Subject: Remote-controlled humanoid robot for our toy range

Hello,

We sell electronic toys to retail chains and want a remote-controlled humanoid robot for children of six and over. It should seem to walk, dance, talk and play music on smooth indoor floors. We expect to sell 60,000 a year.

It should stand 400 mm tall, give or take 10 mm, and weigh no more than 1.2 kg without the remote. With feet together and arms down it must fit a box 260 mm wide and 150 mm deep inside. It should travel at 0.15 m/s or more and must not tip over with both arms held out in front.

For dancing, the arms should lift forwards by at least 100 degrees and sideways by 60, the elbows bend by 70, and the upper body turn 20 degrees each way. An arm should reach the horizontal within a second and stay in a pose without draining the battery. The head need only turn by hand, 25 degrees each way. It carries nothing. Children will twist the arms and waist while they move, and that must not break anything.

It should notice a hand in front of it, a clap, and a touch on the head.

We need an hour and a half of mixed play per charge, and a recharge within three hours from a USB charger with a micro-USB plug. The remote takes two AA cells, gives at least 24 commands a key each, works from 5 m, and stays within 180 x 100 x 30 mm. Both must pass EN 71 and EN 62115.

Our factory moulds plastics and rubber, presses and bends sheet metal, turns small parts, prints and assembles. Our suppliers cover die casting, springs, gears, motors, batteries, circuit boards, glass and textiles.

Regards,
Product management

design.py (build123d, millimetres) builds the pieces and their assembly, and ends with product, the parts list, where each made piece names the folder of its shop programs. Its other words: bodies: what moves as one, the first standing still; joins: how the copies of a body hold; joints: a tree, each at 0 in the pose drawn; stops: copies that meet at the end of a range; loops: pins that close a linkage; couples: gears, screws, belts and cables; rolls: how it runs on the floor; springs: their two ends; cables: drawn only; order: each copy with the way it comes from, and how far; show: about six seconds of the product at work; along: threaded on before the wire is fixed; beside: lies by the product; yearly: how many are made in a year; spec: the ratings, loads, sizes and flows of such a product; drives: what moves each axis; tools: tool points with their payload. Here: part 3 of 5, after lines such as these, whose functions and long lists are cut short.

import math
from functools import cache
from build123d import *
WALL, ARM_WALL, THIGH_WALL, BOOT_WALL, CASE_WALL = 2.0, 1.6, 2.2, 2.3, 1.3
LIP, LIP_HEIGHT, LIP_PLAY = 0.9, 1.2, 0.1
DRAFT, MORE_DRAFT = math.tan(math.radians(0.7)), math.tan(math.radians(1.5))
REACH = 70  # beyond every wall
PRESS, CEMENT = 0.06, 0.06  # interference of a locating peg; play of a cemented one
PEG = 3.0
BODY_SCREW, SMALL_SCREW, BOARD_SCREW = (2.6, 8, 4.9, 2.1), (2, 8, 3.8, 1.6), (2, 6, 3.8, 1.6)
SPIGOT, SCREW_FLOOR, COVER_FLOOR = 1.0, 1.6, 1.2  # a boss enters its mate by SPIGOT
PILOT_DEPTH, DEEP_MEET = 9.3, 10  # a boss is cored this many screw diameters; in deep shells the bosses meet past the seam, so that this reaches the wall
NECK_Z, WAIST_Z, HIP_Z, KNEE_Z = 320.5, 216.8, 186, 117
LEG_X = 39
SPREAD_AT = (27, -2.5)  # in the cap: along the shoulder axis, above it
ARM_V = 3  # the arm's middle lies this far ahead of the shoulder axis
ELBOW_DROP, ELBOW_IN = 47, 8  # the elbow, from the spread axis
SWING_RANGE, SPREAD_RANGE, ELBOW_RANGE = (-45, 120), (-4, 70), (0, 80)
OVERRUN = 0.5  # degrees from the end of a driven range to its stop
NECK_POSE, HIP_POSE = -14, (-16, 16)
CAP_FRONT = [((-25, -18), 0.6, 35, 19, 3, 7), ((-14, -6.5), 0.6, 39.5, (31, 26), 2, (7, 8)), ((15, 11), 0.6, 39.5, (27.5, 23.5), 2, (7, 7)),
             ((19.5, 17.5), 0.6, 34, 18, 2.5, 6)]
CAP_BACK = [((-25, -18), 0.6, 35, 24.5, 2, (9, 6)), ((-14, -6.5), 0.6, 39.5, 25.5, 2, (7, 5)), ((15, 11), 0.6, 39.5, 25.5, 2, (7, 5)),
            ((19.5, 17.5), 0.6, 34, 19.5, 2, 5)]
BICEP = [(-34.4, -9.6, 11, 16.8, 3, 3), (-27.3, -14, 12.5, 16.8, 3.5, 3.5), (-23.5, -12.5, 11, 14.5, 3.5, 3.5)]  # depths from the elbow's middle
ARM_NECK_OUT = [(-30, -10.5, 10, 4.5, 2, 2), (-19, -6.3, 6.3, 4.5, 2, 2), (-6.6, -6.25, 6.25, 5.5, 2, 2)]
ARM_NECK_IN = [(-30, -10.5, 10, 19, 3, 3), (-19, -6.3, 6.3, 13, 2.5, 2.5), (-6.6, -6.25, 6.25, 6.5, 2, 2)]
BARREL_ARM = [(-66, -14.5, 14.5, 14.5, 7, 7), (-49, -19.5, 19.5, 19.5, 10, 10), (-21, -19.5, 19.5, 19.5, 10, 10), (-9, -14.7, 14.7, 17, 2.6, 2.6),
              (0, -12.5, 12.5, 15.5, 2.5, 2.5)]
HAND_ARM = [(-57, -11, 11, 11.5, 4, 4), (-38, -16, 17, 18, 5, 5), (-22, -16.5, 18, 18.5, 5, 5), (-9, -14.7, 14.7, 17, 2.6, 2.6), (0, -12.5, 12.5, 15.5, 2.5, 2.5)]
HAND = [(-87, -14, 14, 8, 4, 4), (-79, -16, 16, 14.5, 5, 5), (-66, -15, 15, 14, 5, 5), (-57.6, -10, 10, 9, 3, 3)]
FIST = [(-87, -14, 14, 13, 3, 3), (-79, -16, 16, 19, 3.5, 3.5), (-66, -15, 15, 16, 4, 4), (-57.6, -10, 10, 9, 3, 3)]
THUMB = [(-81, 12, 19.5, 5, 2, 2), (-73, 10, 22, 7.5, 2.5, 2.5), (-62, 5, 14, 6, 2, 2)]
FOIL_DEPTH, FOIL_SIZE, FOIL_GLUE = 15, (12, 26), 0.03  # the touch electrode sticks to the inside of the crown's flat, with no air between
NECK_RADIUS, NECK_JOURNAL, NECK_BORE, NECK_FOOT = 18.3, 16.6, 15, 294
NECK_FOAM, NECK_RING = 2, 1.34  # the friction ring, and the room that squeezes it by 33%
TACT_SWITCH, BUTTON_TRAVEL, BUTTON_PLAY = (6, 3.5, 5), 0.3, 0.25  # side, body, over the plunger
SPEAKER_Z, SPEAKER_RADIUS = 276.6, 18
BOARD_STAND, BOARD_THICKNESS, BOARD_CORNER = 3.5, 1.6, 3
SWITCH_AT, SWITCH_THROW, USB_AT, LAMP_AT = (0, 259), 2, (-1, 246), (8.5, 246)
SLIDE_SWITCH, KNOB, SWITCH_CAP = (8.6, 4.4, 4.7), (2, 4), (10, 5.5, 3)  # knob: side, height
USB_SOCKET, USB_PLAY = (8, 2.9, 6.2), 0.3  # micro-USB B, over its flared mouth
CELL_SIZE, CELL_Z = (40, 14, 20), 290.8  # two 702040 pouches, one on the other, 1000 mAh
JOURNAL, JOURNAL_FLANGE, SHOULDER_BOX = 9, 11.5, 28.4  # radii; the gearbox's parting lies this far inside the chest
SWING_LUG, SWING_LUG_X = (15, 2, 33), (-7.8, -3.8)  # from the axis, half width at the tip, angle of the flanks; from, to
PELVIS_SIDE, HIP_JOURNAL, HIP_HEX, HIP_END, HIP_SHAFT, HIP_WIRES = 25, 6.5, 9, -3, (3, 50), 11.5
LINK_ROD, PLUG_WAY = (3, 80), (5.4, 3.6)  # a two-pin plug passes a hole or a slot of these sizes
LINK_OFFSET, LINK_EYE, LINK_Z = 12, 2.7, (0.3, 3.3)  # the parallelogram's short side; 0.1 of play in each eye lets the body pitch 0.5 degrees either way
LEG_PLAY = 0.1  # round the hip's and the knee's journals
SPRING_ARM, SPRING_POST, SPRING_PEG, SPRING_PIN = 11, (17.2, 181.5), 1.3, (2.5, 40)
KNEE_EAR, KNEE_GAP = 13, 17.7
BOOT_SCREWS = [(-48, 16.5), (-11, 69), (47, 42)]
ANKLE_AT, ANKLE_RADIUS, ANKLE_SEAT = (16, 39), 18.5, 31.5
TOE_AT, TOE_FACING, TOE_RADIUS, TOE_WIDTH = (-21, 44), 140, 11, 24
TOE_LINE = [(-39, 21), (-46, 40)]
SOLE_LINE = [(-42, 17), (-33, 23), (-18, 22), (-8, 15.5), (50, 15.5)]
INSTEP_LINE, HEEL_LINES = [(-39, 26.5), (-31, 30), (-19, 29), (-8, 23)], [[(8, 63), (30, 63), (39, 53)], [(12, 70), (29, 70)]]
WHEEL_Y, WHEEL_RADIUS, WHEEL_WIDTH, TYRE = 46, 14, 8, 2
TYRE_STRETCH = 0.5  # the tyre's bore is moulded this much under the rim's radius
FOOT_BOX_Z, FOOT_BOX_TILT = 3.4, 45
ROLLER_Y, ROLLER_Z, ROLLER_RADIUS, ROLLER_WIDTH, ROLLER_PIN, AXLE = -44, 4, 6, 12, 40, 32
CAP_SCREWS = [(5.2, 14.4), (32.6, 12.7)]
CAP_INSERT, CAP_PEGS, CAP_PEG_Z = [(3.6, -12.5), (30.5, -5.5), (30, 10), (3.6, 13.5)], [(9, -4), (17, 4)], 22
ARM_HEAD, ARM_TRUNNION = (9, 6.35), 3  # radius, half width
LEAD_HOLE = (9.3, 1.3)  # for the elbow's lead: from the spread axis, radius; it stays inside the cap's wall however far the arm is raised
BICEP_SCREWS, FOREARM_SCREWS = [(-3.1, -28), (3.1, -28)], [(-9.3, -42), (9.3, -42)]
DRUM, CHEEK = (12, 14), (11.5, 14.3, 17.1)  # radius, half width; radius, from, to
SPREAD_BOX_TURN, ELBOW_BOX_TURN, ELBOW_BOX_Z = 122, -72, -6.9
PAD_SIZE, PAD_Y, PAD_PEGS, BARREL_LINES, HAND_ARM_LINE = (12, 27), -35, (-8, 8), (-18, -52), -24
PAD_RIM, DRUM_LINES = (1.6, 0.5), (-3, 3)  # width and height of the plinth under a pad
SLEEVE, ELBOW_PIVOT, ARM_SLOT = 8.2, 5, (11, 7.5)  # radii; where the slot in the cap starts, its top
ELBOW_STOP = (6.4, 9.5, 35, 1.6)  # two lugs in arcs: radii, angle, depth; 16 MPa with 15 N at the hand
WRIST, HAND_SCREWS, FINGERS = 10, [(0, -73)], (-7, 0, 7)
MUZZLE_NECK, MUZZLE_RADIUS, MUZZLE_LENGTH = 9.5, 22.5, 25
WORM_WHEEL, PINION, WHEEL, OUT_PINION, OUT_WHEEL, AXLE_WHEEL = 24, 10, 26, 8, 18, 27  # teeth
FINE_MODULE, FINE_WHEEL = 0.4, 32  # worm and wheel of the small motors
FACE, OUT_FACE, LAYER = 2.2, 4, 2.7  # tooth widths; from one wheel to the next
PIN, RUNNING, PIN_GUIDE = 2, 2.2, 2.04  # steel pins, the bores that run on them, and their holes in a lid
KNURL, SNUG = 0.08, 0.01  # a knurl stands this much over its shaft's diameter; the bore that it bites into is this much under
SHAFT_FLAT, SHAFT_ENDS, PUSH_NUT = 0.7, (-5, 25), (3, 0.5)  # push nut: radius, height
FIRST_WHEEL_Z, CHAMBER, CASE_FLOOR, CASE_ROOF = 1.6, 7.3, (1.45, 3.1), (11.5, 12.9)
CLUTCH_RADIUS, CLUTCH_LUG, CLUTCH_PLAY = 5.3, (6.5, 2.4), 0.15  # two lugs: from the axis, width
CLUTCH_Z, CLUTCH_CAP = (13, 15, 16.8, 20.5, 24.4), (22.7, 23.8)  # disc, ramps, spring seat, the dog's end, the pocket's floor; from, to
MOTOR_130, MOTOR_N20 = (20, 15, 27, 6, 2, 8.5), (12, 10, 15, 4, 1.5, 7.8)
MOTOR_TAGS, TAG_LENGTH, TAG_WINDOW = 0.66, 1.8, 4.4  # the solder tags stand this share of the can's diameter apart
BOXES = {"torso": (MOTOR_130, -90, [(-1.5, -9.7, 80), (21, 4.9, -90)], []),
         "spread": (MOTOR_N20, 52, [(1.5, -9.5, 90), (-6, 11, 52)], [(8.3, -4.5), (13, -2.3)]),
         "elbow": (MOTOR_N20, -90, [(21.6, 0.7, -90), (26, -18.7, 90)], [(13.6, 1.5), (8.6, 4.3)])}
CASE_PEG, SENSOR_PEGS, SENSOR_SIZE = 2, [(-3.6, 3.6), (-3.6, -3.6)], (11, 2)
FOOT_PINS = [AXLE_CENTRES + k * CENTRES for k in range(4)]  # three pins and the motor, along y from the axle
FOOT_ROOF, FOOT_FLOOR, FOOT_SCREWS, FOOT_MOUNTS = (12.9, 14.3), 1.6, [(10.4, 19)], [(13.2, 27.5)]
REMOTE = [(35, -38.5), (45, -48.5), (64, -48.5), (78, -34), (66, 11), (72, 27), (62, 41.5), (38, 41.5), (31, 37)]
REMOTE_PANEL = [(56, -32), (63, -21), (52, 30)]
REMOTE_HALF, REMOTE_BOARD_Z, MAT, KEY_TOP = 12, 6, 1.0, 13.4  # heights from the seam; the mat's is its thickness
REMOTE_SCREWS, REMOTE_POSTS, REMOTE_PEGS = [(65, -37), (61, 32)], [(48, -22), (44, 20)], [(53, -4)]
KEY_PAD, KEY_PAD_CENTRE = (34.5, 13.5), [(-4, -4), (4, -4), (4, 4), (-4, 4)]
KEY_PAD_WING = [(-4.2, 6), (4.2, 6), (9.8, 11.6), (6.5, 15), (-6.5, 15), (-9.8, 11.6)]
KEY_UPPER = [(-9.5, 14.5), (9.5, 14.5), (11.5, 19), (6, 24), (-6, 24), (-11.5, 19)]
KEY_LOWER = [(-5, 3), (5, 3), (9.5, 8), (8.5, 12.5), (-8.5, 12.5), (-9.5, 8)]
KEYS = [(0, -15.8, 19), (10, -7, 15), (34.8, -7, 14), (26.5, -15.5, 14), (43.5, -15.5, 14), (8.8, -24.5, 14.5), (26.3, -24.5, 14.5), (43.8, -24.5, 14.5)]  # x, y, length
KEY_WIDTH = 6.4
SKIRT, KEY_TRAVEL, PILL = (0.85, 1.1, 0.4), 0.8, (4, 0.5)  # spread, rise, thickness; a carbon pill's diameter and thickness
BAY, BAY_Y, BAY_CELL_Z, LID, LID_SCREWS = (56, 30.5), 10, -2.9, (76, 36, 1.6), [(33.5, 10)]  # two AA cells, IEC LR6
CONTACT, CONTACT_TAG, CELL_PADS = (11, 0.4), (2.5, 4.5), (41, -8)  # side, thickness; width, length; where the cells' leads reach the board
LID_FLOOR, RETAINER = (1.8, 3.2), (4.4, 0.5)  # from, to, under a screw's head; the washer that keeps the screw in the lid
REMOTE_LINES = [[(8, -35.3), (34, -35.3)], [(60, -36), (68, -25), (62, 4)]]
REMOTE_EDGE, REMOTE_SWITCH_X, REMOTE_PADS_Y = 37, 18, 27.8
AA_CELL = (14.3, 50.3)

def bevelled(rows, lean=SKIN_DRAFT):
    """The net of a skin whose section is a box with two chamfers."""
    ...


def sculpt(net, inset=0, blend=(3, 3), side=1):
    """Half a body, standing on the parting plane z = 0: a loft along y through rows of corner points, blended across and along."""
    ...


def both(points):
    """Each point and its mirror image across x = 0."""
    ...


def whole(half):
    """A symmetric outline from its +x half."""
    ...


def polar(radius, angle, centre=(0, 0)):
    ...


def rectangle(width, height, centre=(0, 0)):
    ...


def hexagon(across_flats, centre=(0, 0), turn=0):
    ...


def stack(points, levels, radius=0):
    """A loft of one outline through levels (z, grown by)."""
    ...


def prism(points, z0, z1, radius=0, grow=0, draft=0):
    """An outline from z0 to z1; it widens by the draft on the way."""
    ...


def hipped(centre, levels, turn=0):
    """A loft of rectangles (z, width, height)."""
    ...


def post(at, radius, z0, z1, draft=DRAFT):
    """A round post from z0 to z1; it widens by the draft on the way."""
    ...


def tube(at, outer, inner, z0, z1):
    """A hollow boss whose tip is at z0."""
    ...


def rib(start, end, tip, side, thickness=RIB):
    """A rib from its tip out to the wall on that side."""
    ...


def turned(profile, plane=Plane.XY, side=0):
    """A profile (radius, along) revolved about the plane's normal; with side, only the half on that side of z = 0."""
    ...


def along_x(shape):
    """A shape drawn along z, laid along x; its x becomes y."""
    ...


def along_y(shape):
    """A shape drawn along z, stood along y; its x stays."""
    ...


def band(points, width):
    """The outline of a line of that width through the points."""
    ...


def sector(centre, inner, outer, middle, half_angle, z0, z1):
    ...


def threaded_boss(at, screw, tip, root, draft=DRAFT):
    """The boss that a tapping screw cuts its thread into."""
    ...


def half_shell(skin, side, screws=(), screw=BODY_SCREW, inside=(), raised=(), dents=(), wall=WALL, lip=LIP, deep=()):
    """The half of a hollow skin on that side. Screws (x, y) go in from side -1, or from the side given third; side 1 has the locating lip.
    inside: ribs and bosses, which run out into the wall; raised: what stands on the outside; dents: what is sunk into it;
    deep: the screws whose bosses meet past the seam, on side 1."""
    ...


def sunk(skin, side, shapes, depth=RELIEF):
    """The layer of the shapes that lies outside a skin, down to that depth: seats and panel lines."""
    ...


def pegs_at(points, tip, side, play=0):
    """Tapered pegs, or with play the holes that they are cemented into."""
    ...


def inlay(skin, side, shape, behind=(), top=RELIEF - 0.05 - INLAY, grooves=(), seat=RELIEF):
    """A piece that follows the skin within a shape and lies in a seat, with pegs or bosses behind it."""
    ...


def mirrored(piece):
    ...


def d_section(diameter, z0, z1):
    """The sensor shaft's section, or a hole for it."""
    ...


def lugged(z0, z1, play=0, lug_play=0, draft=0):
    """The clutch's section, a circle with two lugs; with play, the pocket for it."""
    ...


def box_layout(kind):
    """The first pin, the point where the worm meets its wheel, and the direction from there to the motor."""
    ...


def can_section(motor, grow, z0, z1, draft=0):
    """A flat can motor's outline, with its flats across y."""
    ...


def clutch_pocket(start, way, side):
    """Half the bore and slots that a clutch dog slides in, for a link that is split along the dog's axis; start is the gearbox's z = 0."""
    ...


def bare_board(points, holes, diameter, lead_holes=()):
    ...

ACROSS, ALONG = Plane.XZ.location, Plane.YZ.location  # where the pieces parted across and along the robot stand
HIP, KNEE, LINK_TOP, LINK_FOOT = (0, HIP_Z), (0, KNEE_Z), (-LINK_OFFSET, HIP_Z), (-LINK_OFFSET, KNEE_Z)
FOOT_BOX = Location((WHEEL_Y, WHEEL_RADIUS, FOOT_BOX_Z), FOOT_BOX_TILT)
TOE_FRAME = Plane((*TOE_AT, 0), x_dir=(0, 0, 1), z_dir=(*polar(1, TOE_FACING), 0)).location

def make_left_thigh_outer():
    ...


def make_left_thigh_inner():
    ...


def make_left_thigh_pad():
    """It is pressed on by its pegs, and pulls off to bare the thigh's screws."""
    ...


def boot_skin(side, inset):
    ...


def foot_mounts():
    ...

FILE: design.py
def boot_half(side):
    """Shin and foot in one; the wheels and the rollers reach through the sole."""
    roller, roller_end = (ROLLER_Y, ROLLER_RADIUS), ROLLER_Z + side * (ROLLER_WIDTH + 0.5)
    wheel_end = FOOT_BOX_Z + (FOOT_ROOF[1] - FOOT_FLOOR) / 2 + side * (AXLE / 2 + 1)
    seams = [*(prism(band(line, 0.9), side * 18, side * REACH, draft=DRAFT) for line in (SOLE_LINE, INSTEP_LINE, *HEEL_LINES[:2 * (side > 0)])),
             prism(band(TOE_LINE, 0.7), -1 if side > 0 else -LIP_HEIGHT - 1, side * REACH, draft=DRAFT)]
    inside, dents = [post(roller, 2.4, roller_end, side * REACH)], [
        prism(rectangle(2 * ROLLER_RADIUS + 1.4, 7, (ROLLER_Y, 3)), -2 * side, roller_end, draft=-DRAFT),
        prism(rectangle(2 * (WHEEL_RADIUS + TYRE_STRETCH) - 4, 6, (WHEEL_Y, 3)), -2 * side, wheel_end, draft=-DRAFT),
        post(roller, PIN / 2 + 0.02, ROLLER_Z + side * (ROLLER_PIN / 2 + 0.15), roller_end),
        prism(rectangle(26, 11, (-5.2, KNEE_Z + 11.5)), -2 * side, LINK_Z[1] + 1 if side > 0 else -1.8, draft=-DRAFT),
        post(KNEE, (BODY_SCREW[0] if side > 0 else BODY_SCREW[2] / 2 + 1.45) + DRAFT * KNEE_GAP + LEG_PLAY, side * 14, side * REACH, 0),
        TOE_FRAME * prism(hexagon(4.1, turn=30), -4, 4),
        *sunk(boot_skin, side, seams, 0.6)]
    if side > 0:
        inside += [*(threaded_boss(at, BODY_SCREW, FOOT_BOX_Z + WALL, REACH) for at in foot_mounts()),
                   tube(LINK_FOOT, 3.8, BODY_SCREW[0] - 0.5, LINK_Z[1] + 0.3, REACH), post(ANKLE_AT, 2.8, ANKLE_SEAT - 3, REACH)]
        dents += pegs_at([ANKLE_AT], ANKLE_SEAT - 3, 1, CEMENT)
    else:
        behind = lambda x, y: tuple((FOOT_BOX * Pos(x, FOOT_PINS[3] + y)).position)[:2]
        inside += [rib(behind(-3.5, y), behind(3.5, y), FOOT_BOX_Z - FOOT_FLOOR - MOTOR_130[2] - 0.25, -1) for y in (-5.5, 5.5)]  # behind the motor, clear of its tags
        dents.append(post(ANKLE_AT, ANKLE_RADIUS - 6, 0.9 - ANKLE_SEAT, -REACH, 0.8))
    return half_shell(boot_skin, side, [*BOOT_SCREWS, LINK_FOOT], inside=inside, dents=dents, wall=BOOT_WALL, deep=BOOT_SCREWS)


@cache
def make_left_boot_outer():
    return boot_half(1)


@cache
def make_left_boot_inner():
    return boot_half(-1)


@cache
def make_ankle_disc():
    with BuildPart() as disc:
        add(turned([(0, -3), (PEG / 2, -3), (PEG / 2 + 4.6 * DRAFT, 1.6), (ANKLE_RADIUS - 7.5, 1.6), (ANKLE_RADIUS - 5, 3.4), (ANKLE_RADIUS - 2.6, 3.4),
                    (ANKLE_RADIUS - 1.6, 0), (ANKLE_RADIUS, 0), (ANKLE_RADIUS - 1.4, 5), (ANKLE_RADIUS - 5.5, 5), (ANKLE_RADIUS - 8, 3.2), (0, 3.2)]))
    return disc.part


@cache
def make_toe_insert():
    """A hollow barrel in the corner between shin and foot, with two flutes; z is its facing."""
    half = TOE_WIDTH / 2
    flutes = [p for x in (-4, 4) for p in ((TOE_RADIUS, x - 0.5), (TOE_RADIUS - 0.4, x), (TOE_RADIUS, x + 0.5))]
    with BuildPart() as insert:
        add(turned([(0, -half), (TOE_RADIUS - 0.8, 0.6 - half), (TOE_RADIUS, 1.4 - half), *flutes, (TOE_RADIUS, half - 1.4), (TOE_RADIUS - 0.8, half - 0.6),
                    (0, half)], Plane.YZ, 1))
        add([TOE_FRAME.inverse() * body for side in (1, -1) for body in boot_skin(side, -0.05)[:2]], mode=Mode.SUBTRACT)
        add(along_x(post((0, 0), TOE_RADIUS - 1.5, -half, half, 0)) & prism(rectangle(TOE_WIDTH - 4, 12), -3, TOE_RADIUS, 1, draft=-DRAFT), mode=Mode.SUBTRACT)
        add(prism(hexagon(3.9, turn=30), -2.5, TOE_RADIUS - 1, draft=DRAFT))
    return insert.part


@cache
def make_right_thigh_outer():
    return mirrored(make_left_thigh_outer())


@cache
def make_right_thigh_inner():
    return mirrored(make_left_thigh_inner())


@cache
def make_right_thigh_pad():
    return mirrored(make_left_thigh_pad())


@cache
def make_right_boot_outer():
    return mirrored(make_left_boot_outer())


@cache
def make_right_boot_inner():
    return mirrored(make_left_boot_inner())


# ---------------------------------------------------------------- Arms

SPREAD_BOX = Location((*SPREAD_AT, ARM_V - ARM_HEAD[1] - 0.1 - CASE_ROOF[1]), SPREAD_BOX_TURN)  # in the cap
ELBOW_BOX = Location((0, 0, ELBOW_BOX_Z), ELBOW_BOX_TURN)  # in the forearm


def case_sockets(kind, box):
    """The bosses that a gearbox's pegs are pressed into, and their holes; the driven link keeps them home."""
    pegs = BOXES[kind][3]
    return ([box * post(at, 2.7, -CASE_FLOOR[1], -REACH) for at in pegs],
            [box * post(at, (PEG - PRESS) / 2, -CASE_FLOOR[1], -CASE_FLOOR[1] - CASE_PEG - 0.1, 0) for at in pegs])


@cache
def cap_skin(side, inset):
    return [sculpt(bevelled(CAP_FRONT if side > 0 else CAP_BACK), inset, (3, 3), side)]


def cap_insert_shape(grow, draft):
    return prism(CAP_INSERT, CAP_PEG_Z, REACH, 3, grow, draft)


def cap_journal(side, inset=0):
    end, radius = CLUTCH_Z[0] - SHOULDER_BOX + 0.1 + inset, JOURNAL - inset
    flange = [(radius, -4.8), (JOURNAL_FLANGE, -4.55), (JOURNAL_FLANGE, -2.85), (radius, -2.6)] * (not inset)
    return turned([(0, end), (radius, end + 0.7), *flange, (radius, 2), (0, 2)], Plane.YZ, side)


def swing_lug(side):
    """Half the lug under the journal, which ends the swing when a hand forces the arm."""
    (reach, half, angle), (x0, x1) = SWING_LUG, SWING_LUG_X
    root = half + (reach - JOURNAL) * math.tan(math.radians(angle))
    section = [(-reach - 0.1, 0), (3 - JOURNAL, 0), (3 - JOURNAL, root), (-JOURNAL, root), (-reach, half)]
    drafted = hipped(((x0 + x1) / 2, 0), [(0, x1 - x0, REACH), (side * JOURNAL, x1 - x0 - 0.3, REACH)])
    return (along_x(prism([(y, side * z) for y, z in section][::side], x0 - 1, x1 + 1)) & drafted).solid()


def cap_half(side):
    """The flanged journal turns in the torso and holds the shoulder's clutch; the arm swings out through the arched slot."""
    end, floor, reach = CLUTCH_Z[0] - SHOULDER_BOX + 0.1, CLUTCH_Z[4] - SHOULDER_BOX, ARM_HEAD[1] + 0.3
    arch = [(-40, ARM_V - reach), (ARM_SLOT[1] - 1.5, ARM_V - reach), (ARM_SLOT[1], -1.4), (ARM_SLOT[1] - 0.3, ARM_V + reach - 4), (ARM_SLOT[1] - 4, ARM_V + reach),
            (-40, ARM_V + reach)]
    slot = [along_x(prism(arch, SPREAD_AT[0] + ARM_TRUNNION + 3, REACH, 2)),
            hipped((REACH / 2 + ARM_SLOT[0], -40), [(ARM_V - reach, REACH, 56), (0, REACH + 0.4, 56.4), (ARM_V + reach, REACH, 56)])]
    dents = [*slot, *clutch_pocket(-SHOULDER_BOX, 1, side), along_x(post((0, 0), RUNNING / 2, floor - 1, SHAFT_ENDS[1] - SHOULDER_BOX + 0.1, 0)),
             turned([(0, -2), (JOURNAL - 1.7, -1.5), (JOURNAL - 1.7, 3), (0, 3)], Plane.YZ)]
    if side > 0:
        inside = [tube(SPREAD_AT, ARM_TRUNNION + 1.6, ARM_TRUNNION + 0.25, ARM_V + reach - 0.1, REACH), *(post(at, 2.7, CAP_PEG_Z, REACH) for at in CAP_PEGS),
                  rib(polar(1.4, 25, CAP_SCREWS[0]), polar(5, 25, CAP_SCREWS[0]), 0, side, 2.8)]
        dents += [hipped((end / 2 - 1, 0), [(-1, -end, 4.7), (JOURNAL - 1.4, -end - 0.2, 4.4)]),
                  prism(rectangle(8, 4.3, (end + 3.5, 0)), 0, JOURNAL + 1, draft=-DRAFT),
                  *sunk(cap_skin, 1, [cap_insert_shape(0.05, DRAFT)], 0.7), *pegs_at(CAP_PEGS, CAP_PEG_Z, 1, CEMENT)]
    else:
        inside, holes = case_sockets("spread", SPREAD_BOX)
        dents += holes
    return half_shell(cap_skin, side, CAP_SCREWS, SMALL_SCREW, inside, [cap_journal(side), swing_lug(side)], dents, ARM_WALL, lip=False)


@cache
def make_left_cap_front():
    return cap_half(1)


@cache
def make_left_cap_back():
    return cap_half(-1)


@cache
def make_left_cap_insert():
    return inlay(cap_skin, 1, cap_insert_shape(0, -DRAFT), pegs_at(CAP_PEGS, CAP_PEG_Z, 1), -0.6, seat=0.7)


@cache
def upper_arm_skin(side, inset):
    bicep = [(y, x0, x1, depth - side * ELBOW_IN, a, b) for y, x0, x1, depth, a, b in BICEP]
    return [sculpt(bevelled(rows, 0.015), inset, (1.5, 1.5), side) for rows in (bicep, ARM_NECK_OUT if side > 0 else ARM_NECK_IN)]


def arm_head(side, inset=0):
    radius, half = ARM_HEAD[0] - inset, ARM_HEAD[1] - inset
    return turned([(0, -half - 4.2), (ARM_TRUNNION - inset, -half - 4), (ARM_TRUNNION - inset, -half), (radius - 0.6, 0.4 - half), (radius, 1 - half),
                   (radius, half - 1), (radius - 0.6, half - 0.5), (0, half)], Plane.YZ, side)


def cheek_strap():
    return [(0.3 - CHEEK[0], -ELBOW_DROP), (CHEEK[0] - 0.3, -ELBOW_DROP), (7, BICEP[0][0] + 4.4), (-7, BICEP[0][0] + 4.4)]


def upper_arm_half(side):
    """Its head holds the spread's clutch; its cheeks straddle the forearm's drum, the outer one with the sleeve for the elbow's clutch,
    the inner one with the two arcs that end the elbow's range."""
    half, (cheek, near, far), box = ARM_HEAD[1], CHEEK, ARM_HEAD[1] + 0.1 + CASE_ROOF[1]
    elbow = Plane((0, -ELBOW_DROP, -ELBOW_IN), x_dir=(1, 0, 0), z_dir=(0, 0, side))
    top = ELBOW_BOX_Z + SHAFT_ENDS[1] + 1.8 if side > 0 else far + 1.2
    raised = [arm_head(side), turned([(0, near), (cheek, near), (cheek - 0.05, far), (cheek - 2, far), (cheek - 2.5, top), (cheek - 4.3, top),
                                      (cheek - 4.8, top - 0.7), (0, top - 0.7)], elbow),
              prism(cheek_strap(), side * near - ELBOW_IN, side * (far - 0.15) - ELBOW_IN, draft=-DRAFT)]
    dents = [*clutch_pocket(box, -1, side), along_x(post((0, 0), RUNNING / 2, box - SHAFT_ENDS[1] - 0.1, 0, 0)),
             along_x(post((-LEAD_HOLE[0], 0), LEAD_HOLE[1], -half - 1, 2.5 - half, 0)),
             hipped((0, BICEP[0][0]), [(-2 * side, 16, 4.5), (side * near - ELBOW_IN, 15.4, 4.1)])]
    if side > 0:
        dents += [*(elbow.location * part for part in lugged(ELBOW_BOX_Z + CLUTCH_Z[4], 0, CLUTCH_PLAY, CLUTCH_PLAY, DRAFT)),
                  elbow.location * post((0, 0), RUNNING / 2, 0, ELBOW_BOX_Z + SHAFT_ENDS[1] + 0.1, 0)]
        raised.append(elbow.location * post((0, 0), SLEEVE - 0.1, ELBOW_BOX_Z + CLUTCH_Z[0] + 0.2, near + 0.5))
    else:
        inner, outer, angle, depth = ELBOW_STOP
        dents += [elbow.location * post((0, 0), ELBOW_PIVOT + 0.2, 0, near + 1.5, 0),
                  *(elbow.location * sector((0, 0), inner - 0.2, outer + 0.2, middle, (ELBOW_RANGE[1] + angle) / 2 + OVERRUN, near - 0.2, near + depth + 0.2)
                    for middle in (90, 270))]
    return half_shell(upper_arm_skin, side, BICEP_SCREWS, SMALL_SCREW, (), raised, dents, ARM_WALL, lip=False)


@cache
def make_left_upper_arm_outer():
    return upper_arm_half(1)


@cache
def make_left_upper_arm_inner():
    return upper_arm_half(-1)


def forearm_skin(rows, blend, side, inset):
    floor = side * (DRUM[1] - 0.15 - inset)
    body = sculpt(bevelled(rows), inset, blend, side).cut(post((0, 0), CHEEK[0] + 0.9 + inset, floor, side * REACH),
                                                          prism(rectangle(REACH, 17 + 2 * inset), floor, side * REACH, draft=DRAFT)).solid()
    return [body, post((0, 0), DRUM[0] - inset, 0, side * (DRUM[1] - inset), -MORE_DRAFT)]


@cache
def barrel_arm_skin(side, inset):
    return forearm_skin(BARREL_ARM, (5, 6), side, inset)


@cache
def hand_arm_skin(side, inset):
    return forearm_skin(HAND_ARM, (1.5, 2), side, inset)


def forearm_half(skin, side, forward, dents, raised=()):
    """The elbow's gearbox is pegged into the inner half; forward is the way along x that the arm bends."""
    inside, holes = case_sockets("elbow", ELBOW_BOX) if side < 0 else ((), ())
    if side > 0:
        holes = [post((0, 0), SLEEVE + 0.25, DRUM[1] - 3, REACH, 0),
                 hipped(polar(DRUM[0] - 0.8, 90 - 36 * forward), [(-1, 4, 7), (ELBOW_IN + 1.5, 3.7, 6.7)], 90 - 36 * forward)]
    else:
        inner, outer, angle, depth = ELBOW_STOP
        raised = [*raised, post((0, 0), ELBOW_PIVOT, 0.5 - DRUM[1], -CHEEK[1] - 1.3, 0),
                  *(sector((0, 0), inner, outer, middle - forward * ELBOW_RANGE[1] / 2, angle / 2, 0.5 - DRUM[1], -CHEEK[1] - depth) for middle in (90, 270))]
    lines = [post(polar(DRUM[0] + 0.1, 90 - forward * 75 + math.degrees(at / DRUM[0])), 0.5, 0, side * DRUM[1]) for at in DRUM_LINES]
    return half_shell(skin, side, FOREARM_SCREWS, SMALL_SCREW, inside, raised, [*holes, *lines, *dents], ARM_WALL, lip=False)


def pad_plinths(side, inset=0):
    """The rims that the left forearm's pads lie on; the seam halves two of them."""
    width, top = PAD_RIM[0] - inset, BARREL_ARM[1][2] + PAD_RIM[1] - inset
    plinth = stack(rectangle(*PAD_SIZE, (0, PAD_Y)), [(top - 3, width + 0.6), (top + 0.5, width - 0.1)], 5)
    half = hipped((0, PAD_Y), [(side * z, 2 * (top - DRAFT * z), REACH) for z in (0, top)])
    return [(Rot(0, turn, 0) * plinth & half).solid() for turn in (90, -90, 90 - 90 * side)]


def barrel_arm_half(side):
    radius, end = BARREL_ARM[1][2], BARREL_ARM[0][0]
    pegs = [turn * post((0, PAD_Y + y), PEG / 2 + 0.03, radius - 2.5, radius + 1, 0) for turn in (Rot(0, 90, 0), Rot(0, -90, 0), Rot(0, 90 - 90 * side, 0))
            for y in PAD_PEGS]
    grooves = sunk(barrel_arm_skin, side, [prism(rectangle(REACH, 0.5, (0, y)), -side, side * 25, draft=DRAFT) for y in BARREL_LINES], 0.5)
    return forearm_half(barrel_arm_skin, side, -1, [*pegs, *grooves, along_y(post((0, 0), MUZZLE_NECK + 0.1, end - 1, end + 3, 0))], pad_plinths(side))


@cache
def make_left_forearm_outer():
    return barrel_arm_half(1)


@cache
def make_left_forearm_inner():
    return barrel_arm_half(-1)


def hand_arm_half(side):
    wrist = hipped((0, HAND_ARM[0][0] + 1), [(-side, WRIST + 0.25, 4), (side * (WRIST / 2 + 0.1), WRIST - 0.1, 3.8)])
    return forearm_half(hand_arm_skin, side, 1,
                        [wrist, *sunk(hand_arm_skin, side, [prism(rectangle(REACH, 0.5, (0, HAND_ARM_LINE)), -side, side * 25, draft=DRAFT)], 0.5)])


@cache
def make_right_forearm_outer():
    return hand_arm_half(1)


@cache
def make_right_forearm_inner():
    return hand_arm_half(-1)


@cache
def make_forearm_pad():
    with BuildPart() as pad:
        add(stack(rectangle(*PAD_SIZE), [(0, 0), (1.1, -0.1), (1.9, -1.2)], 5))
        add([post((0, y), PEG / 2, 0, -1.5, 0) for y in PAD_PEGS])
    return pad.part


@cache
def make_muzzle():
    """The left arm ends in this cone; its neck is trapped in the forearm."""
    r, length = MUZZLE_RADIUS, MUZZLE_LENGTH
    outside = [(MUZZLE_NECK + 1.7, -3.8), (MUZZLE_NECK + 1.7, -2.2), (MUZZLE_NECK, -2.2), (MUZZLE_NECK, 0.05), (r - 6.5, 0.05), (r - 5, 1.5), (r - 1.6, length - 8),
               (r - 0.8, length - 7.8), (r, length - 0.6), (r - 0.5, length)]
    inside = [(r - 1.7, length), (r - 1.7, length - 2.5), (r - 2.5, length - 2.5), (r - 3.2, length - 8), (r - 6.6, 2.2), (r - 7.2, 1.65), (MUZZLE_NECK - 1.6, 1.65),
              (MUZZLE_NECK - 1.7, -3.8)]
    with BuildPart() as muzzle:
        add(turned(outside + inside))
    return muzzle.part


@cache
def make_muzzle_dish():
    r = MUZZLE_RADIUS - 1.75
    face = [(r, 1.5), (r - 4, 1.5), (r - 7, -1.5), (7, -3), (6, -1.5), (0, -0.8)]
    with BuildPart() as dish:
        add(turned([*face, *((x + math.copysign(0.6, x - r / 2) * (0 < x < r), z - 1.5) for x, z in reversed(face))]))
    return dish.part


@cache
def hand_skin(side, inset):
    return [sculpt(bevelled(HAND if side > 0 else FIST), inset, (2, 3), side), sculpt(bevelled(THUMB), inset, (1.5, 2), side)]

def hand_half(side):
    """The back of the hand and the fingers; the flange on their square wrist is trapped in the forearm."""
    top, wall = HAND[-1][0], HAND_ARM[0][0] + ARM_WALL
    wrist = [hipped((0, (top + wall) / 2), [(0, WRIST, wall - top + 1.8), (side * WRIST / 2, WRIST - 0.2, wall - top + 1.6)]),
             hipped((0, wall + 1.3), [(0, WRIST + 4, 1.9), (side * (WRIST / 2 + 1.8), WRIST + 3.6, 1.5)])]
    fingers = [prism(rectangle(1, 24, (x, FIST[0][0] + 7)), side * 7, side * 25, draft=DRAFT) for x in FINGERS]
    dents = [hipped((0, top - 0.4), [(-side, WRIST - 3, 6.8), (side * (WRIST / 2 - 1.5), WRIST - 3.2, 6.6)]),
             *(sunk(hand_skin, side, fingers, 0.6) if side < 0 else ())]
    return half_shell(hand_skin, side, HAND_SCREWS, SMALL_SCREW, (), wrist, dents, ARM_WALL, lip=False)


@cache
def make_hand():
    return hand_half(1)


@cache
def make_fist():
    return hand_half(-1)


@cache
def make_right_cap_front():
    return mirrored(make_left_cap_front())


@cache
def make_right_cap_back():
    return mirrored(make_left_cap_back())


@cache
def make_right_cap_insert():
    return mirrored(make_left_cap_insert())


@cache
def make_right_upper_arm_outer():
    return mirrored(make_left_upper_arm_outer())


@cache
def make_right_upper_arm_inner():
    return mirrored(make_left_upper_arm_inner())


# ---------------------------------------------------------------- Remote, drawn from its seam

@cache
def remote_skin(side, inset):
    levels = [(0, -inset), (side * (REMOTE_HALF - 3 - 0.4 * inset), -0.3 - inset), (side * (REMOTE_HALF - inset), -3.3 - 0.4 * inset)]
    return [stack(whole(REMOTE), levels, 6)]


def keys():
    """Each key's outline and corner radius: two pads of five, two between them, and three rows."""
    shapes = [(KEY_UPPER, 1.2), (KEY_LOWER, 1.2)]
    for x, y in both([KEY_PAD]):
        shapes.append(([(x + u, y + v) for u, v in KEY_PAD_CENTRE], 3))
        shapes += [([polar(math.hypot(u, v), math.degrees(math.atan2(v, u)) + turn, (x, y)) for u, v in KEY_PAD_WING], 1.2) for turn in range(0, 360, 90)]
    return shapes + [(rectangle(length, KEY_WIDTH, at), 2) for x, y, length in KEYS for at in both([(x, y)])]


def key_centres():
    return sorted(tuple(round(sum(v) / len(v), 1) for v in zip(*points)) for points, _ in keys())


def remote_openings(side):
    """The lamp and the switch are trapped in the seam."""
    return [along_y(post((0, 0), 2.55, REMOTE_EDGE - 3, REMOTE_EDGE + 1, 0)), along_y(post((0, 0), 3.1, REMOTE_EDGE - WALL - 1.4, REMOTE_EDGE - WALL + 0.3, 0)),
            hipped((REMOTE_SWITCH_X, REMOTE_EDGE - 1), [(-2 * side, 5.1, 4), (side * 1.3, 4.9, 4)]),
            hipped((REMOTE_SWITCH_X, REMOTE_EDGE - WALL - SLIDE_SWITCH[2] / 2 + 0.25),
                   [(-2 * side, SLIDE_SWITCH[0] + 0.2, SLIDE_SWITCH[2] + 0.2), (side * (SLIDE_SWITCH[1] / 2 + 0.05), SLIDE_SWITCH[0] + 0.1, SLIDE_SWITCH[2] + 0.1)])]


def remote_holders(side):
    depth = 8 if side < 0 else 5
    return [rib((x, REMOTE_EDGE - depth), (x, REMOTE_EDGE - 1), 0, side, width) for x, depth,
            width in ((0, WALL + 2.6, 1.5), *((REMOTE_SWITCH_X + way * SLIDE_SWITCH[0] / 2, depth, 3) for way in (1, -1)))]


@cache
def make_remote_top():
    window = prism(whole(REMOTE_PANEL), REMOTE_HALF - WALL - 0.5, REMOTE_HALF + 1, 4, 0.1)
    lines = [prism(band([(way * x, y) for x, y in line], 0.8), REMOTE_HALF - 0.5, REMOTE_HALF + 1) for way in (1, -1) for line in REMOTE_LINES]
    return half_shell(remote_skin, 1, both(REMOTE_SCREWS), inside=remote_holders(1), dents=[window, *lines, *remote_openings(1)])


def cell_places():
    return [BAY_Y + way * (BAY[1] / 4) for way in (1, -1)]


def tag_notches(grow=0):
    """Cut down into the bay's end wall from the roof."""
    foot = BAY_CELL_Z + CONTACT[0] / 2 - CONTACT[1] - 0.2
    return [prism(rectangle(3.4, CONTACT_TAG[0] + 0.4, (BAY[0] / 2 + 1.2, y)), foot - grow, REMOTE_BOARD_Z + grow, grow=grow, draft=DRAFT) for y in cell_places()]


@cache
def make_remote_bottom():
    """The bay takes two AA cells; the contacts' tags reach out through its end wall. Posts press the board, the mat and the panel against the top."""
    bay, floor, roof = rectangle(*BAY, (0, BAY_Y)), LID[2] - REMOTE_HALF, BAY_CELL_Z + AA_CELL[0] / 2 + 0.3
    inside = [prism(rectangle(*LID[:2], (0, BAY_Y)), floor + 1.5, -REACH, 4, 1.5), *(post(at, SMALL_SCREW[0], floor + 10.5, -REACH) for at in both(LID_SCREWS)),
              *(post(at, 4.8, floor + 3.6, -REACH) for at in both(LID_SCREWS)), *remote_holders(-1)]
    troughs = [along_x(post((y, BAY_CELL_Z), AA_CELL[0] / 2 + 0.15, -REACH, REACH, 0)) for y in cell_places()]
    saddles = [rib((x, BAY_Y - BAY[1]), (x, BAY_Y + BAY[1]), BAY_CELL_Z + 1.8, 1).cut(*troughs) for x in (-BAY[0] / 3, BAY[0] / 3)]
    with BuildPart() as bottom:
        add(half_shell(remote_skin, -1, both(REMOTE_SCREWS), inside=inside, dents=remote_openings(-1)))
        add([prism(bay, roof + 1.3, floor, 1, 1.4, DRAFT), *(tube(at, 2.4, 1.2, REMOTE_BOARD_Z, WALL - REMOTE_HALF) for at in both(REMOTE_POSTS))])
        add([prism(bay, roof, floor, 1, draft=DRAFT).cut(*saddles), prism(rectangle(*LID[:2], (0, BAY_Y)), floor, -REMOTE_HALF, 4, 0.15),
             *(post(at, 3.5, floor, floor + 1.6, 0) for at in both(LID_SCREWS)),
             *(post(at, RETAINER[0] / 2 + 0.2, floor, floor + 1.8 + RETAINER[1], 0) for at in both(LID_SCREWS)),
             *(post(at, 0.42 * SMALL_SCREW[0], floor + 1.6, floor + 9, -DRAFT) for at in both(LID_SCREWS)), *tag_notches()], mode=Mode.SUBTRACT)
    return bottom.part


@cache
def make_battery_lid():
    """A washer on each screw's shank keeps it in the lid."""
    with BuildPart() as lid:
        add([prism(rectangle(*LID[:2], (0, BAY_Y)), 0, LID[2], 4), *(post(at, 3.3, LID[2], LID_FLOOR[1], 0) for at in both(LID_SCREWS))])
        with Locations([(*at, 0) for at in both(LID_SCREWS)]):
            Cylinder(SMALL_SCREW[2] / 2 + 0.2, 2 * LID_FLOOR[0], mode=Mode.SUBTRACT)
            Cylinder(SMALL_SCREW[0] / 2 + 0.15, 8, mode=Mode.SUBTRACT)
    return lid.part


@cache
def make_remote_panel():
    """It shows through the top's window and guides the keys. Its rim presses the mat and leaves the skirts free; its pegs locate the mat and the board."""
    foot, under = REMOTE_BOARD_Z + BOARD_THICKNESS + MAT, REMOTE_HALF - WALL
    with BuildPart() as panel:
        add([prism(whole(REMOTE_PANEL), foot, under, 4, 1.4), prism(whole(REMOTE_PANEL), under, REMOTE_HALF - 0.5, 4)])
        add(stack(whole(REMOTE_PANEL), [(foot, 0), (under - 0.2, -0.7)], 4), mode=Mode.SUBTRACT)
        add([post(at, PEG / 2, under, REMOTE_BOARD_Z, 0) for at in both(REMOTE_PEGS)])
        add([prism(points, foot, REMOTE_HALF, radius, 0.3) for points, radius in keys()], mode=Mode.SUBTRACT)
    return panel.part


@cache
def make_key_mat():
    """Each key stands on a sloping skirt that buckles at about 2 N, and is moulded over a carbon pill that bridges its comb on the board."""
    spread, rise, thickness = SKIRT
    inner, ceiling = spread - thickness * math.hypot(spread, rise) / rise, MAT + rise - 0.2
    with BuildPart() as mat:
        add(prism(whole(REMOTE_PANEL), 0, MAT, 4, 1))
        add([stack(points, [(MAT, spread), (MAT + rise, 0), (KEY_TOP - REMOTE_BOARD_Z - BOARD_THICKNESS, -0.2)], radius) for points, radius in keys()])
        add([*(stack(points, [(0, inner), (MAT, inner), (ceiling, inner - spread * (ceiling - MAT) / rise)], radius) for points, radius in keys()),
             *(post(at, PEG / 2 + 0.1, 0, MAT, 0) for at in both(REMOTE_PEGS))], mode=Mode.SUBTRACT)
        add([post(at, PILL[0] / 2, KEY_TRAVEL + PILL[1], ceiling, 0.3) for at in key_centres()])
    return mat.part


@cache
def make_remote_board():
    return bare_board(whole(REMOTE_PANEL), both(REMOTE_PEGS), PEG + 0.2)


# ---------------------------------------------------------------- Bought parts

def revolved(profile):
    with BuildPart() as part:
        with BuildSketch(Plane.XZ):
            Polygon(*profile, align=None)
        revolve(axis=Axis.Z)
    return part.part


def tapping_screw(diameter, length, head, height):
    with BuildPart() as screw:
        add(turned([(0, -length), (0.2, -length), (diameter / 2, diameter / 2 - length), (diameter / 2, 0), (head / 2, 0), (head / 2, 0.55 * height),
                    (0.3 * head, height), (0, height)]))
        with Locations((0, 0, height)):
            for turn in (0, 90):
                Box(0.5 * head, 0.14 * head, height, rotation=(0, 0, turn), mode=Mode.SUBTRACT)
    return screw.part


@cache
def make_body_screw():
    return tapping_screw(*BODY_SCREW)


@cache
def make_small_screw():
    return tapping_screw(*SMALL_SCREW)


@cache
def make_board_screw():
    return tapping_screw(*BOARD_SCREW)


def dowel(diameter, length):
    r = diameter / 2
    return revolved([(0, 0), (r - 0.2, 0), (r, 0.2), (r, length - 0.2), (r - 0.2, length), (0, length)])


def knurled(shaft, diameter, *bands):
    """A shaft with a straight knurl of ten teeth between each pair of heights."""
    star = [polar((diameter + KNURL) / 2 - KNURL * (k % 2), 18 * k + 9) for k in range(20)]
    with BuildPart() as part:
        add(shaft)
        add([post((0, 0), diameter, *band, 0) for band in bands], mode=Mode.SUBTRACT)
        add([prism(star, *band) for band in bands])
    return part.part


@cache
def make_gear_pin():
    return knurled(dowel(PIN, CASE_FLOOR[1] + CASE_ROOF[1]), PIN, (0.3, FOOT_FLOOR))


@cache
def make_roller_pin():
    return dowel(PIN, ROLLER_PIN)


@cache
def make_axle():
    return knurled(dowel(PIN, AXLE), PIN, (0.5, WHEEL_WIDTH - 0.6), (AXLE / 2 - 4, AXLE / 2 + 4), (AXLE - WHEEL_WIDTH + 0.6, AXLE - 0.5))


@cache
def make_hip_shaft():
    return dowel(*HIP_SHAFT)


@cache
def make_link_rod():
    return dowel(*LINK_ROD)


@cache
def make_spring_pin():
    return dowel(*SPRING_PIN)


def washer(outer, inner, thickness):
    return revolved([(inner / 2, 0), (outer / 2, 0), (outer / 2, thickness), (inner / 2, thickness)])


@cache
def make_push_nut():
    return washer(2 * PUSH_NUT[0], PIN - 0.04, PUSH_NUT[1])


@cache
def make_screw_retainer():
    return washer(RETAINER[0], SMALL_SCREW[0] - 0.04, RETAINER[1])


@cache
def make_carbon_pill():
    return revolved([(0, 0), (PILL[0] / 2, 0), (PILL[0] / 2, PILL[1]), (0, PILL[1])])


@cache
def make_output_shaft():
    with BuildPart() as shaft:
        add(d_section(PIN, *SHAFT_ENDS))
    return shaft.part


def motor_can(motor):
    """The face that the shaft leaves is z = 0. At the other end are its two solder tags, and the capacitor beside them."""
    with BuildPart() as can:
        add([can_section(motor, 0, 0, -motor[2]), post((0, 0), motor[3] / 2, 0, 0.08 * motor[0], 0), post((0, 0), 1.8, -motor[2], -motor[2] - 0.8, 0)])
        add([prism(rectangle(0.3, 1.5, at), -motor[2], -motor[2] - TAG_LENGTH) for at in both([(MOTOR_TAGS * motor[0] / 2, 0)])])
        add(prism(rectangle(3.2, 1.6, (0, 1)), -motor[2], -motor[2] - TAG_LENGTH))
        add(post((0, 0), motor[4] / 2 + 0.03, 3, 2 - motor[2], 0), mode=Mode.SUBTRACT)
    return can.part


def motor_shaft(motor):
    r, end = motor[4] / 2, motor[5] + 1
    return knurled(revolved([(0, 2.1 - motor[2]), (r, 2.1 - motor[2]), (r, end - 0.2), (r - 0.2, end), (0, end)]), motor[4], (3, end - 0.5))


@cache
def make_large_motor():
    return motor_can(MOTOR_130)


@cache
def make_large_motor_shaft():
    return motor_shaft(MOTOR_130)


@cache
def make_small_motor():
    return motor_can(MOTOR_N20)


@cache
def make_small_motor_shaft():
    return motor_shaft(MOTOR_N20)


@cache
def make_position_sensor():
    """Its track spans 333 degrees; the wiper is in the middle when the shaft's flat faces +x, away from the pegs."""
    with BuildPart() as sensor:
        add([post((0, 0), SENSOR_SIZE[0] / 2 - 0.1, 0, -SENSOR_SIZE[1], 0),
             prism(rectangle(SENSOR_SIZE[0] / 2, SENSOR_SIZE[0], (-SENSOR_SIZE[0] / 4, 0)), 0, -SENSOR_SIZE[1], 0.8),
             *(post(at, 0.97, 0, 1.4, 0) for at in SENSOR_PEGS)])
        Cylinder(2.55, 10, mode=Mode.SUBTRACT)
    return sensor.part


@cache
def make_sensor_rotor():
    with BuildPart() as rotor:
        add(post((0, 0), 2.5, -0.1, -SENSOR_SIZE[1], 0))
        add(d_section(PIN - 0.02, 1, -3), mode=Mode.SUBTRACT)
    return rotor.part


def block(size, radius=0.3):
    with BuildPart() as part:
        add(prism(rectangle(*size[:2]), 0, size[2], radius))
    return part.part


@cache
def make_lithium_cell():
    return block((CELL_SIZE[0], CELL_SIZE[2], CELL_SIZE[1]), 1.5)


@cache
def make_touch_foil():
    return block((*FOIL_SIZE, 0.1))


@cache
def make_speaker():
    return revolved([(0, 0.8), (SPEAKER_RADIUS - 2, 0.8), (SPEAKER_RADIUS - 2, 0), (SPEAKER_RADIUS, 0), (SPEAKER_RADIUS, 2.4), (10, 3.4), (8, 3.4), (8, 5), (0, 5)])


@cache
def make_microphone():
    return revolved([(0, 0), (3, 0), (3, -2.7), (0, -2.7)])


@cache
def make_friction_ring():
    return revolved([(NECK_JOURNAL, 0), (NECK_RADIUS, 0), (NECK_RADIUS, NECK_FOAM), (NECK_JOURNAL, NECK_FOAM)])


@cache
def make_tact_switch():
    with BuildPart() as switch:
        add(block((TACT_SWITCH[0], *TACT_SWITCH[:2])))
        add(post((0, 0), 1.8, TACT_SWITCH[1] - 1.5 - BUTTON_TRAVEL, TACT_SWITCH[1], 0), mode=Mode.SUBTRACT)
    return switch.part


@cache
def make_tact_plunger():
    return revolved([(0, TACT_SWITCH[1] - 1.5), (1.75, TACT_SWITCH[1] - 1.5), (1.75, TACT_SWITCH[2]), (0, TACT_SWITCH[2])])


@cache
def make_slide_switch():
    with BuildPart() as switch:
        add(block(SLIDE_SWITCH))
        add(prism(rectangle(2 + SWITCH_THROW, 2.1), SLIDE_SWITCH[2] - 2, SLIDE_SWITCH[2]), mode=Mode.SUBTRACT)
    return switch.part


@cache
def make_switch_knob():
    with BuildPart() as knob:
        add(prism(rectangle(KNOB[0], KNOB[0], (SWITCH_THROW / 2, 0)), SLIDE_SWITCH[2] - 1.95, SLIDE_SWITCH[2] + KNOB[1]))
    return knob.part


@cache
def make_usb_socket():
    """Micro-USB B, upright: the mouth is 6.9 x 1.85."""
    with BuildPart() as socket:
        add(block(USB_SOCKET, 0.7))
        add(prism(rectangle(6.9, 1.85), 1.5, 7, 0.5) - prism(rectangle(5, 0.6, (0, 0.3)), 0, 5.5), mode=Mode.SUBTRACT)
    return socket.part


def led(diameter, height):
    r = diameter / 2
    with BuildPart() as lamp:
        add([post((0, 0), r + 0.4, 0, 1, 0), post((0, 0), r, 1, height - r, 0), *(prism(rectangle(0.5, 0.5, at), 0, -4) for at in both([(1.25, 0)]))])
        with Locations((0, 0, height - r)):
            Sphere(r, arc_size1=0, align=(Align.CENTER, Align.CENTER, Align.MIN))
    return lamp.part


@cache
def make_charge_lamp():
    return led(3, 5.16)


@cache
def make_sensor_lamp():
    return led(3, 5.16)


@cache
def make_infrared_lamp():
    return led(5, 8.6)


@cache
def make_aa_cell():
    r, length = AA_CELL[0] / 2, AA_CELL[1]
    return revolved([(0, 0), (r - 0.4, 0), (r, 0.5), (r, length - 1.7), (r - 0.4, length - 1.2), (2.55, length - 1.2), (2.55, length), (0, length)])


def cell_contact(ends):
    """A plate on the bay's end wall, with a spring or a dimple (place, is a spring) for each cell; a single one has a solder tag, bent back at its top."""
    (size, thickness), play = CONTACT, BAY[0] - AA_CELL[1] - 0.8
    with BuildPart() as contact:
        add(prism(rectangle(size + ends[-1][0] - ends[0][0], size), 0, thickness, 1))
        if len(ends) == 1:
            add(prism(rectangle(CONTACT_TAG[0], thickness, (0, (thickness - size) / 2)), 0, -CONTACT_TAG[1]))
        for x, spring in ends:
            add(post((x, 0), 4.5 if spring else 2.2, 0.4, 0.4 + (play - 0.76 if spring else 0.8), -0.5))
    return contact.part


@cache
def make_plus_contact():
    return cell_contact([(0, False)])


@cache
def make_minus_contact():
    return cell_contact([(0, True)])


@cache
def make_bridge_contact():
    return cell_contact([(-BAY[1] / 4, False), (BAY[1] / 4, True)])


# ---------------------------------------------------------------- Where each copy stands, what holds it, and the order of assembly

PLACES, BODIES = {}, {"left boot": []}
JOINS, JOINTS, STOPS, LOOPS, COUPLES, DRIVES = [], [], [], [], [], []
UP, DOWN, FLIP = (0, 0, 1), (0, 0, -1), Rot(180, 0, 0)
STANCE = Pos(0, 0, (HIP_Z - KNEE_Z) * (math.cos(math.radians(HIP_POSE[0])) - 1))
SIDES, DEEP_SEAT = ("left", "right"), DEEP_MEET - SPIGOT - SCREW_FLOOR


def put(piece, at, body):
    PLACES.setdefault(piece, []).append(at)
    copy = f"{piece}-{len(PLACES[piece])}"
    BODIES.setdefault(body, []).append(copy)
    return copy


def point(frame, at=(0, 0, 0)):
    return [round(v, 3) for v in (frame * Pos(*at)).position]


def direction(frame, way):
    return [round(v, 6) for v in (frame * Pos(*way)).position - frame.position]


def on_side(frame, k):
    """The frame itself on the left; on the right, the place of its mirrored piece."""
    plane, flip = Plane(frame), lambda v: Vector(-v.X, v.Y, v.Z)
    return Plane(flip(plane.origin), x_dir=-flip(plane.x_dir), z_dir=flip(plane.z_dir)).location if k else frame


def step(copies, frame=None, way=UP, travel=40):
    copies = [copies] if isinstance(copies, str) else list(copies)
    return {"put": copies, "from": direction(frame, way), "travel": travel} if frame else {"put": copies}


def grouped(name, steps, frame, way, travel=60):
    return [{"group": name, "steps": steps}, step("@" + name, frame, way, travel)]


def fixed(copy, to, how):
    JOINS.append([copy, to, how])
    return copy


def hinge(name, on, moves, frame, axis=UP, limits=None, pose=0, **more):
    JOINTS.append({"name": name, "type": "hinge", "on": on, "moves": moves, "at": point(frame), "axis": direction(frame, axis),
                   **({"range": [v - pose for v in limits]} if limits else {}), **more})


def screws(piece, frame, points, body, seat=-SPIGOT - SCREW_FLOOR, side=-1):
    """Screws that go in from that side of the frame, with their heads on the seat."""
    return step([put(piece, frame * Pos(*at, seat) * (FLIP if side < 0 else Pos()), body) for at in points], frame, (0, 0, side), 60)


def gear_train(name, box, on, driver, stages):
    """Gears back from the output toward the motor. driver: joint, copy, place, angle, turns for one of the joint;
    stages: piece, role, place, teeth of the gear before and its own."""
    joint, copy, at, angle, turns = driver
    copies = []
    for piece, role, place, before, own in stages:
        line = math.degrees(math.atan2(place[1] - at[1], place[0] - at[0]))
        angle, body = line + 180 + 180 / own - (angle - line) * before / own, f"{name} {role}"
        copies.append(put(piece, box * Location(place, angle), body))
        hinge(body, on, body, box * Pos(*place))
        COUPLES.append({"follows": body, "drive": joint, "ratio": -turns * before / own, "between": [copies[-1], copy]})
        joint, copy, at, turns = body, copies[-1], place, 1
    return copies, angle


def worm_drive(name, kind, case, box, on, link, link_x, joint, turns, hand=1):
    """Fills a worm gearbox on the body `on`. Its output turns with the body `link`, whose slots lie along link_x; hand is -1 in a mirrored case."""
    motor, (size, spring, cover) = BOXES[kind][0], ("Large", "Clutch spring", "Torso") if kind == "torso" else ("Small", "Light clutch spring", case)
    wheel_piece, wheel_teeth = ("Worm wheel", WORM_WHEEL) if kind == "torso" else ("Fine worm wheel", FINE_WHEEL)
    (pin, foot, heading), plane = box_layout(kind), Plane(box)
    pin, foot, heading = (hand * pin[0], 0), (hand * foot[0], foot[1]), 90 + hand * (heading - 90)
    angle = math.degrees(math.atan2(Vector(link_x).dot(plane.y_dir), Vector(link_x).dot(plane.x_dir)))
    out = box * Rot(0, 0, angle)
    base, lid = put(f"{case} case base", box, on), put(f"{cover} case lid", box, on)
    output, shaft = put("Output gear", out, link), put("Output shaft", out, link)
    (third, second, wheel), angle = gear_train(name, box, on, (joint, output, (0, 0), angle, turns), [
        ("Third gear", "third gear", (*pin, FIRST_WHEEL_Z + LAYER), OUT_WHEEL, OUT_PINION), ("Second gear", "second gear", (0, 0, FIRST_WHEEL_Z), WHEEL, PINION),
        (wheel_piece, "worm wheel", (*pin, -1.25), WHEEL, PINION)])
    bearing = math.degrees(math.atan2(foot[1] - pin[1], foot[0] - pin[0]))
    axis = box * Plane((*foot, 0), x_dir=(*polar(1, heading), 0), z_dir=(0, 0, hand)).location
    face, rotor = axis * Plane((motor[5], 0, 0), x_dir=(0, 1, 0), z_dir=(-1, 0, 0)).location, f"{name} rotor"
    can, spindle = put(f"{size} motor", face, on), put(f"{size} motor shaft", face, rotor)
    screw = fixed(put(f"{size} worm", axis * Rot(-hand * wheel_teeth * (angle - bearing), 0, 0), rotor), spindle, "press")
    hinge(rotor, on, rotor, axis, (1, 0, 0))
    COUPLES.append({"follows": rotor, "drive": f"{name} worm wheel", "ratio": -hand * wheel_teeth, "between": [screw, wheel]})
    nuts = [fixed(put("Push nut", out * Pos(0, 0, z), link), shaft, "press") for z in (FIRST_WHEEL_Z + 2 * LAYER + 0.1, CLUTCH_CAP[1])]
    steps = [step(base), step([fixed(put("Gear pin", box * Pos(*pin, -CASE_FLOOR[1]), on), base, "press"), shaft], box),
             *grouped(f"{name} motor", [step([can, spindle]), step(screw, face, UP, 15)], box, UP, 30),
             *(step(copy, box) for copy in (wheel, second, third, nuts[0], output, lid)),
             screws("Small screw", box, [(hand * x, y) for x, y, _ in BOXES[kind][2]], on, -CASE_FLOOR[1])]
    if kind != "elbow":
        sensor = fixed(put("Position sensor", box * Location((0, 0, -CASE_FLOOR[1]), 90 - 90 * hand), on), base, "press")
        steps.append(step([sensor, fixed(put("Sensor rotor", out * Pos(0, 0, -CASE_FLOOR[1]), link), shaft, "press")], box, DOWN, 30))
    steps += [step(copy, box, UP, 20) for copy in (fixed(put("Clutch disc", out, link), output, "press"), put("Clutch dog", out, link),
                                                   put(spring, out * Pos(0, 0, CLUTCH_Z[2]), link), fixed(put("Clutch cap", out, link), shaft, "press"), nuts[1])]
    return steps, base, [can, spindle], face


def foot_drive(side, box):
    boot, wheels, name = f"{side} boot", f"{side} wheels", f"{side} foot"
    base, lid, face = put("Foot case base", box, boot), put("Foot case lid", box, boot), box * Pos(0, FOOT_PINS[3], -FOOT_FLOOR)
    middle = (FOOT_ROOF[1] - FOOT_FLOOR) / 2
    axle = put("Axle", box * Pos(0, 0, middle - AXLE / 2), wheels)
    gear = fixed(put("Axle gear", box * Pos(0, 0, 3 * LAYER + 0.3), wheels), axle, "press")
    hinge(wheels, boot, wheels, box)
    (third, second, first, pinion), _ = gear_train(name, box, boot, (wheels, gear, (0, 0), 0, 1), [
        ("Third gear", "third gear", (0, FOOT_PINS[0], 0.1 + 2 * LAYER), AXLE_WHEEL, OUT_PINION),
        ("Second gear", "second gear", (0, FOOT_PINS[1], 0.1 + LAYER), WHEEL, PINION),
        ("Second gear", "first gear", (0, FOOT_PINS[2], 0.1), WHEEL, PINION), ("Motor pinion", "rotor", (0, FOOT_PINS[3], 0.3), WHEEL, PINION)])
    motor = [fixed(put("Large motor", face, boot), base, "press"), fixed(put("Large motor shaft", face, f"{name} rotor"), pinion, "press")]
    MOTORS[name] = face
    DRIVES.append({"joint": wheels, "by": motor, "rated": 0.04, "peak": 0.12, "speed": 900})
    steps = [step(base), step([fixed(put("Gear pin", box * Pos(0, y, -FOOT_FLOOR), boot), base, "press") for y in FOOT_PINS[:3]], box), step(motor, box, DOWN),
             *(step(copy, box) for copy in (pinion, first, second, third, gear, lid)), screws("Small screw", box, both(FOOT_SCREWS), boot, -FOOT_FLOOR),
             step(axle, box)]
    tyres = []
    for turn in (Pos(), FLIP):
        hub = box * Pos(0, 0, middle) * turn * Pos(0, 0, AXLE / 2 - WHEEL_WIDTH + 0.2)
        wheel = fixed(put("Wheel", hub, wheels), axle, "press")
        tyres.append(fixed(put("Tyre", hub, wheels), wheel, "press"))  # stretched on
        steps += [step(wheel, hub, UP, 15), step(tyres[-1], hub, UP, 15)]
    return steps, [wheels, *tyres]


def leg_frames(k):
    """Thigh, link and boot, as on the left side."""
    swing, leg = math.radians(HIP_POSE[k]), STANCE * Pos(LEG_X, 0, 0) * ALONG
    about = lambda at: Pos(*at) * Rot(0, 0, -HIP_POSE[k]) * Pos(-at[0], -at[1])
    return leg * about(HIP), leg * about(LINK_TOP), leg * Pos(-(HIP_Z - KNEE_Z) * math.sin(swing), (HIP_Z - KNEE_Z) * (1 - math.cos(swing)))
